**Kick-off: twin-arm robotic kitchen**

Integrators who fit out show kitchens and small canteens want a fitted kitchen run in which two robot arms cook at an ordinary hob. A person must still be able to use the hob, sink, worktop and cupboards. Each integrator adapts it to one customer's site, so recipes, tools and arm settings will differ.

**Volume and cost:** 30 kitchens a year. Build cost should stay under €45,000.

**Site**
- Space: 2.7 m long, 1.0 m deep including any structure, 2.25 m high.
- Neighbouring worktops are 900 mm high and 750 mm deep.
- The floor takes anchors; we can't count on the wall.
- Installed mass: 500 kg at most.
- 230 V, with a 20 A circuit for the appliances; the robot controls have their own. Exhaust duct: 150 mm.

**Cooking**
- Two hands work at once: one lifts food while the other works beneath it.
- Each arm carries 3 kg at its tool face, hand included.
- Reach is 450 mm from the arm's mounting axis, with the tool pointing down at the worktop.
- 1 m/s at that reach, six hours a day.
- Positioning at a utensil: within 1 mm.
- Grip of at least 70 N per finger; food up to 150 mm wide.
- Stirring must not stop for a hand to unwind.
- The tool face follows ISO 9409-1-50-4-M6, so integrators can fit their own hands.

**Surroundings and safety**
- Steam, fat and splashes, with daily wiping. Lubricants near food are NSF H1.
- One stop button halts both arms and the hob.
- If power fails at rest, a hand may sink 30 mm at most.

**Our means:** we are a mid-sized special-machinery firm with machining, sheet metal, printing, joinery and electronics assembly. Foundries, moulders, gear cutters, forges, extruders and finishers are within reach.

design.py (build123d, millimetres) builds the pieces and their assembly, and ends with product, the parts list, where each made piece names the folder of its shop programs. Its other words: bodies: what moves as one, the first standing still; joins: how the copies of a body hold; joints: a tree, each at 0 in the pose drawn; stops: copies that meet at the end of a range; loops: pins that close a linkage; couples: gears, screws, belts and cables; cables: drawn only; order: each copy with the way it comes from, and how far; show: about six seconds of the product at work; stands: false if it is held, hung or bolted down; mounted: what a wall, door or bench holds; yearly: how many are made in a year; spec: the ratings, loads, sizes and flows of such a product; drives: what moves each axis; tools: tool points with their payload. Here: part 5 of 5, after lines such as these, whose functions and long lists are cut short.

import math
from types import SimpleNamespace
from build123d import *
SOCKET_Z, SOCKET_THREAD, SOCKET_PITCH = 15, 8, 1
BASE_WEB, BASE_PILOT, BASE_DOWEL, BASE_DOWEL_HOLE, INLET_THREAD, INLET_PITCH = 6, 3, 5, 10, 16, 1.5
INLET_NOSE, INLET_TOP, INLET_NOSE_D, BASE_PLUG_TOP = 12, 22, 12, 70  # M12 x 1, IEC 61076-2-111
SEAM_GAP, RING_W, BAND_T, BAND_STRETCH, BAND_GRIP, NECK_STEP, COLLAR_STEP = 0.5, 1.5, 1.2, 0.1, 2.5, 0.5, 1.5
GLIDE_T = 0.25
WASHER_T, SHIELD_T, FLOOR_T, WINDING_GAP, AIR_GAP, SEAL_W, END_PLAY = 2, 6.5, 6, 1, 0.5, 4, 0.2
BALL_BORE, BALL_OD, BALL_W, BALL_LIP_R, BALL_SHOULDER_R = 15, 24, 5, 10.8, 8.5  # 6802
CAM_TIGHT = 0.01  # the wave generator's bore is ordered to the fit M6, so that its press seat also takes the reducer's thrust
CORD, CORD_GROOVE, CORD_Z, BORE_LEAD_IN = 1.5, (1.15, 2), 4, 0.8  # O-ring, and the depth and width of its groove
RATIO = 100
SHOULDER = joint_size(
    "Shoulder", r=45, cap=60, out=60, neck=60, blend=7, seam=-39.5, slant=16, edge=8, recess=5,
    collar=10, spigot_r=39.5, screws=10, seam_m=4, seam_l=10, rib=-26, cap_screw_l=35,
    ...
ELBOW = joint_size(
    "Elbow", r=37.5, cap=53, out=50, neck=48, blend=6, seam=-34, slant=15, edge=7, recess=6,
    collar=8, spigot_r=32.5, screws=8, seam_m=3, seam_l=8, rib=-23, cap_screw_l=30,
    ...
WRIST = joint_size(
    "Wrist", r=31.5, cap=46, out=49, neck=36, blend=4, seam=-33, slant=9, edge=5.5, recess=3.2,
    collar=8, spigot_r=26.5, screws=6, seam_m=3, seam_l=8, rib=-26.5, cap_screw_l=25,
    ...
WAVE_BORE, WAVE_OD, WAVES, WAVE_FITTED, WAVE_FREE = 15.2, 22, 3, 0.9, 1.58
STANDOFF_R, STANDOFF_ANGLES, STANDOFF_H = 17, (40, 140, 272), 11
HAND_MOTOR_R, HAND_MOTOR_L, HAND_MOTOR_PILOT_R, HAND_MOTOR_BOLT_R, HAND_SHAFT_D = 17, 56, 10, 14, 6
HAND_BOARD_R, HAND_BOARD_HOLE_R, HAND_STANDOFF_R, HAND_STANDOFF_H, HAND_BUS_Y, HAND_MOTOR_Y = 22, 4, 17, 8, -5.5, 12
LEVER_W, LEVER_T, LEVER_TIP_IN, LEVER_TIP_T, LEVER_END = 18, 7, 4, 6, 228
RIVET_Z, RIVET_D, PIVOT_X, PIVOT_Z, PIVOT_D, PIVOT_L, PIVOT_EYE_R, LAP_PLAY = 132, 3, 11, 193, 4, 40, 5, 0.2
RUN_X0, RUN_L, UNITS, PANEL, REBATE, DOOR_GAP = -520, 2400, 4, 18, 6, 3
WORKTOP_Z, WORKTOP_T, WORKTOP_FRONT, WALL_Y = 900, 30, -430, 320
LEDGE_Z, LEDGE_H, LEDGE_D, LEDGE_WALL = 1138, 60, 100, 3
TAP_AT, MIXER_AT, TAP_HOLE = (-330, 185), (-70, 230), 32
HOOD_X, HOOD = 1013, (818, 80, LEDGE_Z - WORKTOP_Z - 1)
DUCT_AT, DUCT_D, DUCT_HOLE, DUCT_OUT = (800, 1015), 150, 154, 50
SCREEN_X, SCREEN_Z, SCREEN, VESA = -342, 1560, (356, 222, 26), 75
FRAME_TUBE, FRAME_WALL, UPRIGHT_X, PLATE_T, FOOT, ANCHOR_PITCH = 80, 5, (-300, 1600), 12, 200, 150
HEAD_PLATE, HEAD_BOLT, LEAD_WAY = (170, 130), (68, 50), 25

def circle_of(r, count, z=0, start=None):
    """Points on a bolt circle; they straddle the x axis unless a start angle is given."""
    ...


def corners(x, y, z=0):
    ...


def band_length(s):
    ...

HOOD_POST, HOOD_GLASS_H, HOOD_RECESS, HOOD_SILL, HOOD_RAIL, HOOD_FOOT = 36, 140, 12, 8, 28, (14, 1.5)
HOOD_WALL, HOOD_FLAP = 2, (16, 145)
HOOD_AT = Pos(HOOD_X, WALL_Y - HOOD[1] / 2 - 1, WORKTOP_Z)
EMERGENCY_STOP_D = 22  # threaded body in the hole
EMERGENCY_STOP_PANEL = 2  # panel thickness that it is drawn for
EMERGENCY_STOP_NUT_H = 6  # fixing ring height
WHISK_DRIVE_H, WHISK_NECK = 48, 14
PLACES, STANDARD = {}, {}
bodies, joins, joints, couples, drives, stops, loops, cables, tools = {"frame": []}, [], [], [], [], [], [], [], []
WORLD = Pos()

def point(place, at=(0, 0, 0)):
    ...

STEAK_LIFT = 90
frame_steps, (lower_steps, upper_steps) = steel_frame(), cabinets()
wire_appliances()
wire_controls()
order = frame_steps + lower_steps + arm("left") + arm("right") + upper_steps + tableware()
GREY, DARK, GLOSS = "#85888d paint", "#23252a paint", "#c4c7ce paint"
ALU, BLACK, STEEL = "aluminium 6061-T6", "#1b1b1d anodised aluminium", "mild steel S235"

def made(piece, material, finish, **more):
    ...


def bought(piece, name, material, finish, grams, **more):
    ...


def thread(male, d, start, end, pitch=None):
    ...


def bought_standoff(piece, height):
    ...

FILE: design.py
def joint_pieces(s, motor_grams, gear_grams, roller_grams):
    n = s.name
    motor = f"frameless torque motor {2 * s.stator_r} x {s.stack}, bore {s.rotor_bore}, {s.motor_nm} N m, 48 V, {s.motor_amps} A, {s.speed * RATIO // 6} rpm"
    gear = f"strain wave reducer, cup component set {s.gear}, {RATIO} to 1, {s.gear_nm} N m largest average, wide ring, hollow cam with two flats, bore {BALL_BORE - CAM_TIGHT:g}"
    roller = f"crossed roller bearing {s.roller_bore} x {s.roller_od} x {s.roller_w}, NSF H1 grease"
    return (made(f"{n} housing", "aluminium A356", GREY) | made(f"{n} cap", "PA12", GREY) | made(f"{n} cap gasket", "foam", "black rubber")
            | made(f"{n} output flange", "aluminium 7075-T6", "#55575a anodised aluminium") | made(f"{n} output shaft", "stainless steel 303", "stainless steel")
            | made(f"{n} clamp washer", "alloy steel 42CrMo4", "steel") | made(f"{n} bearing housing", "aluminium 7075-T6", "aluminium")
            | made(f"{n} spacer sleeve", ALU, "aluminium") | made(f"{n} end shield", ALU, "aluminium") | made(f"{n} rotor shaft", "steel C45", "steel")
            | made(f"{n} seam ring", "PTFE", "black plastic", flexible=True)
            | bought(f"{n} seam band", f"flat rubber ring, bore {round(1.94 * (s.r - BAND_T))}, {band_length(s):g} wide, {BAND_T} thick", "rubber NBR", "#85888d plastic", round(s.r / 10))
            | bought(f"{n} glide strip", f"PTFE bearing tape {s.collar - RING_W:g} x {GLIDE_T}, cut to length", "PTFE", "white plastic", round(s.r / 40, 1), flexible=True)
            | {f"{n} O-ring": {"bought": f"ORING {s.cord_bore:g}x{CORD}"}}
            | bought(f"{n} wave washer", f"wave spring washer {BALL_BORE} x {WAVE_OD} x {s.wave_t}, {WAVE_FREE} free, {s.wave_n} N at {WAVE_FITTED}", "spring steel", "bright steel", round(1.56 * s.wave_t, 2), flexible=True)
            | bought(f"{n} stator", motor, "laminated steel and copper", "copper", motor_grams[0]) | bought(f"{n} magnet ring", motor, "steel ring with neodymium magnets", "nickel", motor_grams[1])
            | bought(f"{n} circular spline", gear, "cast iron", "grey steel", gear_grams[0]) | bought(f"{n} flexspline", gear, "alloy steel", "bright steel", gear_grams[1])
            | bought(f"{n} wave generator", gear, "bearing steel", "bright steel", gear_grams[2])
            | bought(f"{n} roller outer ring", roller, "bearing steel", "ground steel", roller_grams[0]) | bought(f"{n} roller inner ring", roller, "bearing steel", "ground steel", roller_grams[1])
            | bought(f"{n} shaft seal", f"shaft seal {s.seal_bore} x {s.seal_od} x {SEAL_W}", "rubber NBR", "black rubber", s.seal_bore // 10))


ENCODER = "dual magnetic encoder 24, 3.3 V: incremental motor ring, 19 bit absolute output ring, reading head"
SOLENOID = "pin brake solenoid 48 V 1 W, stroke 2.5, pushed out by its spring"
SLIP_RING = "capsule slip ring 8 x 14, 4 circuits, 60 V 2 A"
HAND_MOTOR = "planetary gear motor 34 mm, 24 V, 100 rpm, 1.8 N m, with encoder, holding brake, sealed shaft and rear socket, NSF H1 grease"
TURNER, WHISK, HOOD_NAME, SCREEN_NAME = "slotted turner with M6 stud", "twin whisk with cordless drive, NSF H1 grease", "worktop extractor 230 V 200 W, with grease filter and 150 mm rear outlet", "touch screen 15.6 inch 12 V, VESA 75"
STOP = "emergency stop button 22 mm, 40 mm head, twist release, 2 NC"
HINGE = "concealed cup hinge 35 mm, half overlay, self-closing, 105 deg"
TAP_THREAD = [thread(True, TAP_HOLE, (0, 0, 0), (0, 0, -48), 1.5)]
pieces = (
    joint_pieces(SHOULDER, (215, 90), (180, 56, 84), (95, 65)) | joint_pieces(ELBOW, (112, 49), (105, 32, 48), (71, 49)) | joint_pieces(WRIST, (62, 18), (62, 18, 27), (28, 22))
    | made("Brake star", "spring steel", "steel") | made("Friction washer", "phosphor bronze", "bronze") | made("Drive board", "FR4", "green")
    | bought("Circlip", "shaft circlip DIN 471 15 x 1, groove 14.3 x 1.1", "spring steel", "blackened spring steel", 0.7, flexible=True)
    | bought("V-ring", "V-ring seal V-13A", "rubber NBR", "black rubber", 0.6)
    | {"Ball bearing inner ring": {"bought": "BEARING 6802"}, "Ball bearing outer ring": {"bought": "BEARING 6802"}}
    | bought("Tail bush", "sintered bronze bush 10 x 12 x 10, E7/r7, 6 m/s, filled with NSF H1 oil", "sintered bronze", "bronze", 2) | bought("Cable bush", "cable bush for an 8 mm hole", "PA6", "black plastic", 0.2)
    | bought("Motor lead bush", "cable bush for a 5 mm hole", "PA6", "black plastic", 0.1) | bought("Beam bush", f"cable bush for a {LEAD_WAY} mm hole", "PA6", "black plastic", 1.2)
    | bought("Motor encoder ring", ENCODER, "steel", "dark grey plastic", 4) | bought("Output encoder ring", ENCODER, "steel", "dark grey plastic", 5) | bought("Encoder head", ENCODER, "plastic", "black plastic", 2)
    | bought("Brake solenoid", SOLENOID, "steel", "zinc steel", 5) | bought("Brake pin", SOLENOID, "hardened steel", "steel", 0.6)
    | bought_standoff("Standoff", STANDOFF_H) | bought_standoff("Short standoff", HAND_STANDOFF_H)
    | bought("Slip ring capsule", SLIP_RING, "plastic", "black plastic", 2) | bought("Slip ring stem", SLIP_RING, "plastic", "black plastic", 0.5)
    | made("Base", ALU, GREY) | made("Column", ALU, GREY) | made("Upper arm tube", ALU, GREY) | made("Elbow bend", "aluminium A356", GREY) | made("Forearm tube", ALU, GREY)
    | made("Wrist spacer", ALU, GREY) | made("Tool housing", ALU, GREY) | made("Tool flange", ALU, GREY)
    | bought("Base inlet", "circular connector M12 T, 4 pins, 60 V 12 A, panel thread M16 x 1.5, with interference filter", "brass", "nickel", 95,
             threads=[thread(True, INLET_THREAD, (0, 0, 0), (0, 0, INLET_NOSE), INLET_PITCH), thread(True, INLET_NOSE_D, (0, 0, INLET_NOSE), (0, 0, INLET_TOP), 1)])
    | bought("Base plug", "straight cable socket M12 T, 4 pins, 60 V 12 A", "plastic", "black plastic", 30, threads=[thread(False, INLET_NOSE_D, (0, 0, INLET_NOSE + 1), (0, 0, INLET_TOP), 1)])
    | bought("Tool converter", "potted converter 48 V to 24 V 1.5 A, passing RS-485", "plastic", "black plastic", 15)
    | bought("Tool socket", "circular connector M8 A, 8 pins, panel, 30 V 1.5 A", "brass", "nickel", 6, threads=[thread(True, SOCKET_THREAD, (0, 0, 0), (0, 0, -9), SOCKET_PITCH), thread(True, 8, (0, 0, 2), (0, 0, 7), 1)])
    | bought("Tool plug", "angled cable plug M8 A, 8 pins", "plastic", "black plastic", 7, threads=[thread(False, 8, (0, 0, 2.5), (0, 0, 7), 1)])
    | made("Coupling", ALU, BLACK) | made("Gripper body", ALU, BLACK) | made("Gripper head", ALU, BLACK) | made("Gripper cover", ALU, BLACK) | made("Gripper board", "FR4", "green")
    | made("Pinion", "stainless steel 420", "stainless steel") | made("Rack", "stainless steel 303", "stainless steel") | made("Finger", ALU, BLACK) | made("Finger pad", "rubber NBR", "black rubber")
    | made("Key pin", "stainless steel 303", "stainless steel") | made("Slot shutter", "stainless steel 304", "stainless steel")
    | made("Tong sleeve", "PA12", "#3c3e43 plastic") | made("Tong lever", ALU, BLACK) | made("Tong blade", "stainless spring steel 301", "stainless steel")
    | {"Tong rivet": {"bought": f"RIVET {RIVET_D}x{LEVER_W}", "material": "stainless steel", "finish": "stainless steel"}}
    | made("Turner block", "acetal (POM)", "black plastic") | made("Pan block", "phenolic laminate", "#3a3d44 plastic") | made("Marker plate", "stainless steel 304", "white paint")
    | bought("Gripper motor", HAND_MOTOR, "steel", "steel", 250, threads=[thread(False, 3, p, (*p[:2], -7)) for p in circle_of(HAND_MOTOR_BOLT_R, 2, 0, 0)])
    | bought("Gripper motor shaft", HAND_MOTOR, "steel", "steel", 6)
    | bought("Status lamp", "panel LED 5, blue, 3 V 10 mA", "plastic", "#2440ff plastic", 0.3) | bought("Lead sleeve", "strain relief sleeve for a 4 mm lead", "plastic", "black plastic", 0.5)
    | bought("Turner handle", TURNER, "plastic", "black plastic", 14, threads=[thread(True, 6, (0, 0, 0), (0, 0, -14))])
    | bought("Turner stem", TURNER, "stainless steel", "stainless steel", 20) | bought("Turner blade", TURNER, "PA6", "black plastic", 20)
    | made("Beam", STEEL, DARK) | made("Outrigger", STEEL, DARK) | made("Upright", STEEL, DARK) | made("Strut", STEEL, DARK)
    | made("Foot plate", STEEL, DARK) | made("Beam pad", STEEL, DARK) | made("Head plate", STEEL, DARK)
    | bought("Upright end cap", f"ribbed end cap for {FRAME_TUBE} x {FRAME_TUBE} x {FRAME_WALL} tube", "LDPE", "black plastic", 28)
    | bought("Ledge end cap", f"ribbed end cap for {LEDGE_D} x {LEDGE_H} x {LEDGE_WALL} tube", "LDPE", "black plastic", 27)
    | made("Worktop", "acrylic", "#f3f2ee plastic") | made("Base side", "MDF", GLOSS) | made("Base door", "MDF", GLOSS) | made("Plinth", "MDF", DARK) | made("Back panel", "MDF", DARK)
    | made("Base bottom", "MDF", GLOSS) | made("Base back", "MDF", GLOSS) | made("Base rail", "MDF", GLOSS)
    | bought("Cabinet leg", "adjustable cabinet leg 90 to 115, knock-in spigot 10, with plinth lug, 300 kg", "PP", "black plastic", 55)
    | made("End panel", "MDF", DARK) | made("End trim", "MDF", GLOSS) | made("Upper side", "MDF", DARK) | made("Upper top", "MDF", DARK) | made("Upper back", "MDF", DARK) | made("Rear soffit", "MDF", DARK)
    | made("Front soffit", "MDF", DARK) | made("Upper front", "MDF", GLOSS) | made("Ledge", "aluminium 6063-T6", "#2e3138 paint") | made("Dock", "PA12", "black plastic") | made("Screen bracket", STEEL, DARK) | made("Stop box", "PA12", "black plastic")
    | bought("Screen", SCREEN_NAME, "plastic", "#4a4d52 plastic", 1300, threads=[thread(False, 4, p, (*p[:2], -9)) for p in corners(VESA / 2, VESA / 2)])
    | bought("Screen glass", SCREEN_NAME, "glass", "#27345c plastic", 180)
    | bought("Hob", "induction hob 230 V 3.5 kW, glass ceramic, with RS-485 control port", "glass", "#101114 plastic", 9000)
    | bought("Extractor", HOOD_NAME, "stainless steel", "stainless steel", 11000) | bought("Extractor glass", HOOD_NAME, "glass", "#14171a plastic", 1000)
    | bought("Light strip", "LED bar 24 V 4 W, amber", "plastic", "#ffab40 plastic", 45) | bought("Sink", "inset sink 390 x 410", "stainless steel", "stainless steel", 3300)
    | bought("Supply box", "fused connection box 230 V 20 A, with two 25 A contactors in series, a 24 V 60 W and a 12 V 30 W supply", "plastic", "light grey plastic", 1300)
    | bought("Link box", "terminal box 60 V 16 A, with two two-channel safety relays and PoE network switch", "plastic", "light grey plastic", 800)
    | bought("Camera", "industrial colour camera 5 MP, PoE 3 W, IP67, with lens", "aluminium", "black paint", 160)
    | bought("Laser scanner", "safety laser scanner 270 deg, protective field 3 m, resolution 50 mm, IP65, 24 V 5 W, with mounting plate", "plastic", "#f2c230 plastic", 700)
    | bought("Stop button body", STOP, "PA6", "black plastic", 14, threads=[thread(True, EMERGENCY_STOP_D, (0, 0, -13), (0, 0, -0.5), 1.5)])
    | bought("Stop button nut", STOP, "PA6", "grey plastic", 4, threads=[thread(False, EMERGENCY_STOP_D, (0, 0, -EMERGENCY_STOP_PANEL - EMERGENCY_STOP_NUT_H), (0, 0, -EMERGENCY_STOP_PANEL), 1.5)])
    | bought("Stop button head", STOP, "PA6", "red plastic", 14) | bought("Stop button contacts", STOP, "PA6", "grey plastic", 28)
    | bought("Earth lug", "crimp ring terminal M5, 2.5 mm2", "copper", "tin", 1.5) | bought("Hinge arm", HINGE, "mild steel", "nickel-plated steel", 48) | bought("Hinge cup", HINGE, "mild steel", "nickel-plated steel", 19)
    | bought("Tap", "kitchen spout, M32 shank", "brass", "black paint", 900, threads=TAP_THREAD) | bought("Mixer", "single lever mixer, M32 shank", "brass", "#3a3530 paint", 550, threads=TAP_THREAD)
    | bought("Tap nut", "back nut M32 x 1.5", "brass", "brass", 60, threads=[thread(False, TAP_HOLE, (0, 0, 0), (0, 0, -10), 1.5)])
    | bought("Frying pan", "induction frying pan 280, with bonded base of magnetic stainless steel 430 and lug", "aluminium on stainless steel 430", "#38383a paint", 850)
    | bought("Saucepan", "induction saucepan 190, with bonded base of magnetic stainless steel 430 and lug", "aluminium on stainless steel 430", "#1e1f23 paint", 620)
    | bought("Pot mat", "silicone hob mat", "silicone", "#d9d5c8 plastic", 110, prop=True) | bought("Meat press", "meat press 56", "stainless steel", "stainless steel", 180)
    | bought("Cup", "perforated steel cup", "stainless steel", "stainless steel", 120, prop=True) | bought("Saucer", "saucer 145", "ceramic", "white paint", 150, prop=True)
    | bought("Plate", "plate 270", "ceramic", "white paint", 560, prop=True) | bought("Side plate", "plate 220", "ceramic", "white paint", 370, prop=True)
    | bought("Cutting board", "cutting board 400 x 280", "PP", "#e2ded8 plastic", 1050, prop=True) | bought("Steak", "steak", "food", "#e8392c plastic", 60, prop=True)
    | bought("Broccoli", "broccoli floret", "food", "#4fbf5a plastic", 12, prop=True)
    | bought("Pepper mill", "pepper mill", "stainless steel", "stainless steel", 220, prop=True) | bought("Shaker", "salt shaker", "stainless steel", "stainless steel", 110, prop=True)
    | bought("Whisk drive", WHISK, "plastic", "black plastic", 260, threads=[thread(True, 6, (0, 0, WHISK_DRIVE_H), (0, 0, WHISK_DRIVE_H + 14))])
    | bought("Whisk", WHISK, "stainless steel", "stainless steel", 18)
    | STANDARD)

AXES = ("base", "shoulder", "elbow", "wrist 1", "wrist 2", "wrist 3")


def move(seconds, left, right, grip, steak=0):
    angles = {f"{side} {axis}": angle for side, pose in (("left", left), ("right", right)) for axis, angle in zip(AXES, pose)}
    return {"move": angles | {"right gripper": grip, "steak": steak}, "seconds": seconds}


HOME, TONGS_OPEN, TONGS_GRIP, TONGS_SHUT = (0, 0, 0, 0, 0, 0), 95, 50, -35
TURNER_UP, TURNER_UNDER_STEAK, TURNER_ON_WAY = (0, -17, 17, 2, 0, 182), (3.5, -6.2, 40.1, 51.8, -5.6, 184), (1, -9, 15, 32, -9, 180)
TURNER_OVER_PAN, TURNER_IN_PAN, TURNER_FLIPPED = (0, 32, -24, 47, -9, 178), (-1.1, 47.7, -45, 39.8, -8.3, 178), (0, 26, -10, 64, -11, 26)
TONGS_AT_STEAK, TONGS_HALF_UP, TONGS_UP = ((22.5, *reach, 15, 26.4) for reach in ((-28.8, 45.7, -0.1), (-20.3, 39.9, 2.7), (-13.3, 37.9, 7.7)))
TONGS_AWAY, TONGS_ON_WAY, TONGS_ASIDE = (-1, 20, -35, -23, -17, -40), (14, 30, -49, -10, -36, 40), (43, 29, -36, 10, -16, 40)
show = [move(0.8, TURNER_UP, TONGS_UP, TONGS_OPEN), move(0.4, TURNER_UP, TONGS_AT_STEAK, TONGS_OPEN), move(0.2, TURNER_UP, TONGS_AT_STEAK, TONGS_GRIP),
        move(0.2, TURNER_UP, TONGS_HALF_UP, TONGS_GRIP, STEAK_LIFT / 2), move(0.2, TURNER_UP, TONGS_UP, TONGS_GRIP, STEAK_LIFT),
        move(0.4, TURNER_UNDER_STEAK, TONGS_UP, TONGS_GRIP, STEAK_LIFT), move(0.3, TURNER_UP, TONGS_UP, TONGS_GRIP, STEAK_LIFT),
        move(0.2, TURNER_UP, TONGS_HALF_UP, TONGS_GRIP, STEAK_LIFT / 2), move(0.2, TURNER_UP, TONGS_AT_STEAK, TONGS_GRIP), move(0.2, TURNER_UP, TONGS_HALF_UP, TONGS_OPEN),
        move(0.6, TURNER_UP, TONGS_AWAY, 0), move(0.4, TURNER_ON_WAY, TONGS_ON_WAY, TONGS_SHUT), move(0.4, TURNER_OVER_PAN, TONGS_ASIDE, TONGS_SHUT),
        move(0.3, TURNER_IN_PAN, TONGS_ASIDE, TONGS_SHUT), move(0.6, TURNER_FLIPPED, TONGS_ASIDE, 0), move(0.6, TURNER_ON_WAY, TONGS_ON_WAY, 0),
        move(0.4, TURNER_UP, TONGS_AWAY, 0), move(0.7, HOME, HOME, 0)]

product = {
    "name": "Twin-arm robotic kitchen",
    "yearly": 30,
    "pieces": pieces, "bodies": bodies, "joins": joins, "joints": joints, "stops": stops, "loops": loops, "couples": couples, "drives": drives, "tools": tools,
    # All screws in the arms and hands go in with medium thread locker. The reducers are packed with NSF H1 grease, the ball bearings are ordered with it, and the hands' racks, guides and pinions are coated with it;
    # flange sealant goes on the faces of the cup's stack and under the long screws' heads.
    # Supply of each arm: 48 V from its controller, which stands in a cabinet of its own with the braking resistor on the arm's side of the fuse. It plans each move to stay within 12 A:
    # base, shoulder and elbow at their rated torque and speed take 11.6 A. The grey 8 mm lead brings this and the bus from the link box to the base plug.
    # The laser scanner takes 24 V from the link box, and its two outputs go to a safety relay of its own there, which halts the arms as a stop does but leaves the hob on.
    # The two stop buttons' contacts are in series, channel by channel, and go to the other safety relay in the link box (black four-core leads, spliced at the first button). A stop has both controllers brake the motors and take the 48 V away, so that the
    # brake pins fall in; by the grey control lead it drops the two contactors in the supply box, which feed the hob. If the 48 V fails in motion, the brake stars slip.
    # The base inlet filters the supply. A red (48 V) and a black (0 V) wire of 0.75 mm2, finely stranded in ETFE, and a white RS-485 pair run from board to board, J1 to J6.
    # Each of the three has a plug of its own, under 6 mm across, which passes the hollow shafts: a 15 A single-pole contact, pin for red and socket for black, and a JST SH for the pair.
    # Each drive board makes 12 V 0.15 A for its gate drivers and 3.3 V for its controller and encoders. Its bridge feeds the motor (three blue wires; 6, 4.4 or 2 A), its shunt is read both ways,
    # a switch that is off in reset feeds the brake solenoid (two yellow wires, 48 V 1 W, on a three-way plug that fits no bus socket), and the encoder head reports by the grey six-core ribbon.
    # J6 passes 48 V 1 A and the bus through the slip ring to the tool converter, which gives 24 V 1.5 A to the M8 socket. The black tool lead takes this
    # to the gripper board, whose bridge feeds the gripper motor with its brake and encoder (grey eight-core ribbon, 1.2 A) and which lights the status lamp (blue and brown).
    # The building's mains ends in the supply box behind the third door. Black multi-core leads take 230 V with earth to hob (16 A) and extractor, 24 V to the light bars and 12 V to the screen.
    # The control lead brings 24 V to the link box behind the fourth door. Its switch feeds the two cameras and joins them, the screen and the hob's control port to the controllers.
    # The green wire earths the steel frame, and through it the columns and arms.
    "cables": cables,
    # The arms are those of a collaborative robot: the controller keeps them clear of themselves, each other and the cabinets.
    "order": order, "show": show,
    "stands": False, "mounted": ["Foot plate-1", "Foot plate-2"],
    # Two arms of 11.2 kg and two hands of 1.1 kg; the rest, for columns, frame, cabinets and appliances, is an estimate.
    # The volts are the arms'; the appliances take 230 V
    "spec": {"grams": 380000, "volts": 48,
             "flows": [{"of": "air", "in": point(HOOD_AT, (0, HOOD_RECESS - HOOD[1] / 2, HOOD_FLAP[1] + 25)), "out": point(WORLD, (DUCT_AT[0], WALL_Y + PANEL, DUCT_AT[1])), "bore": 25}]},
}
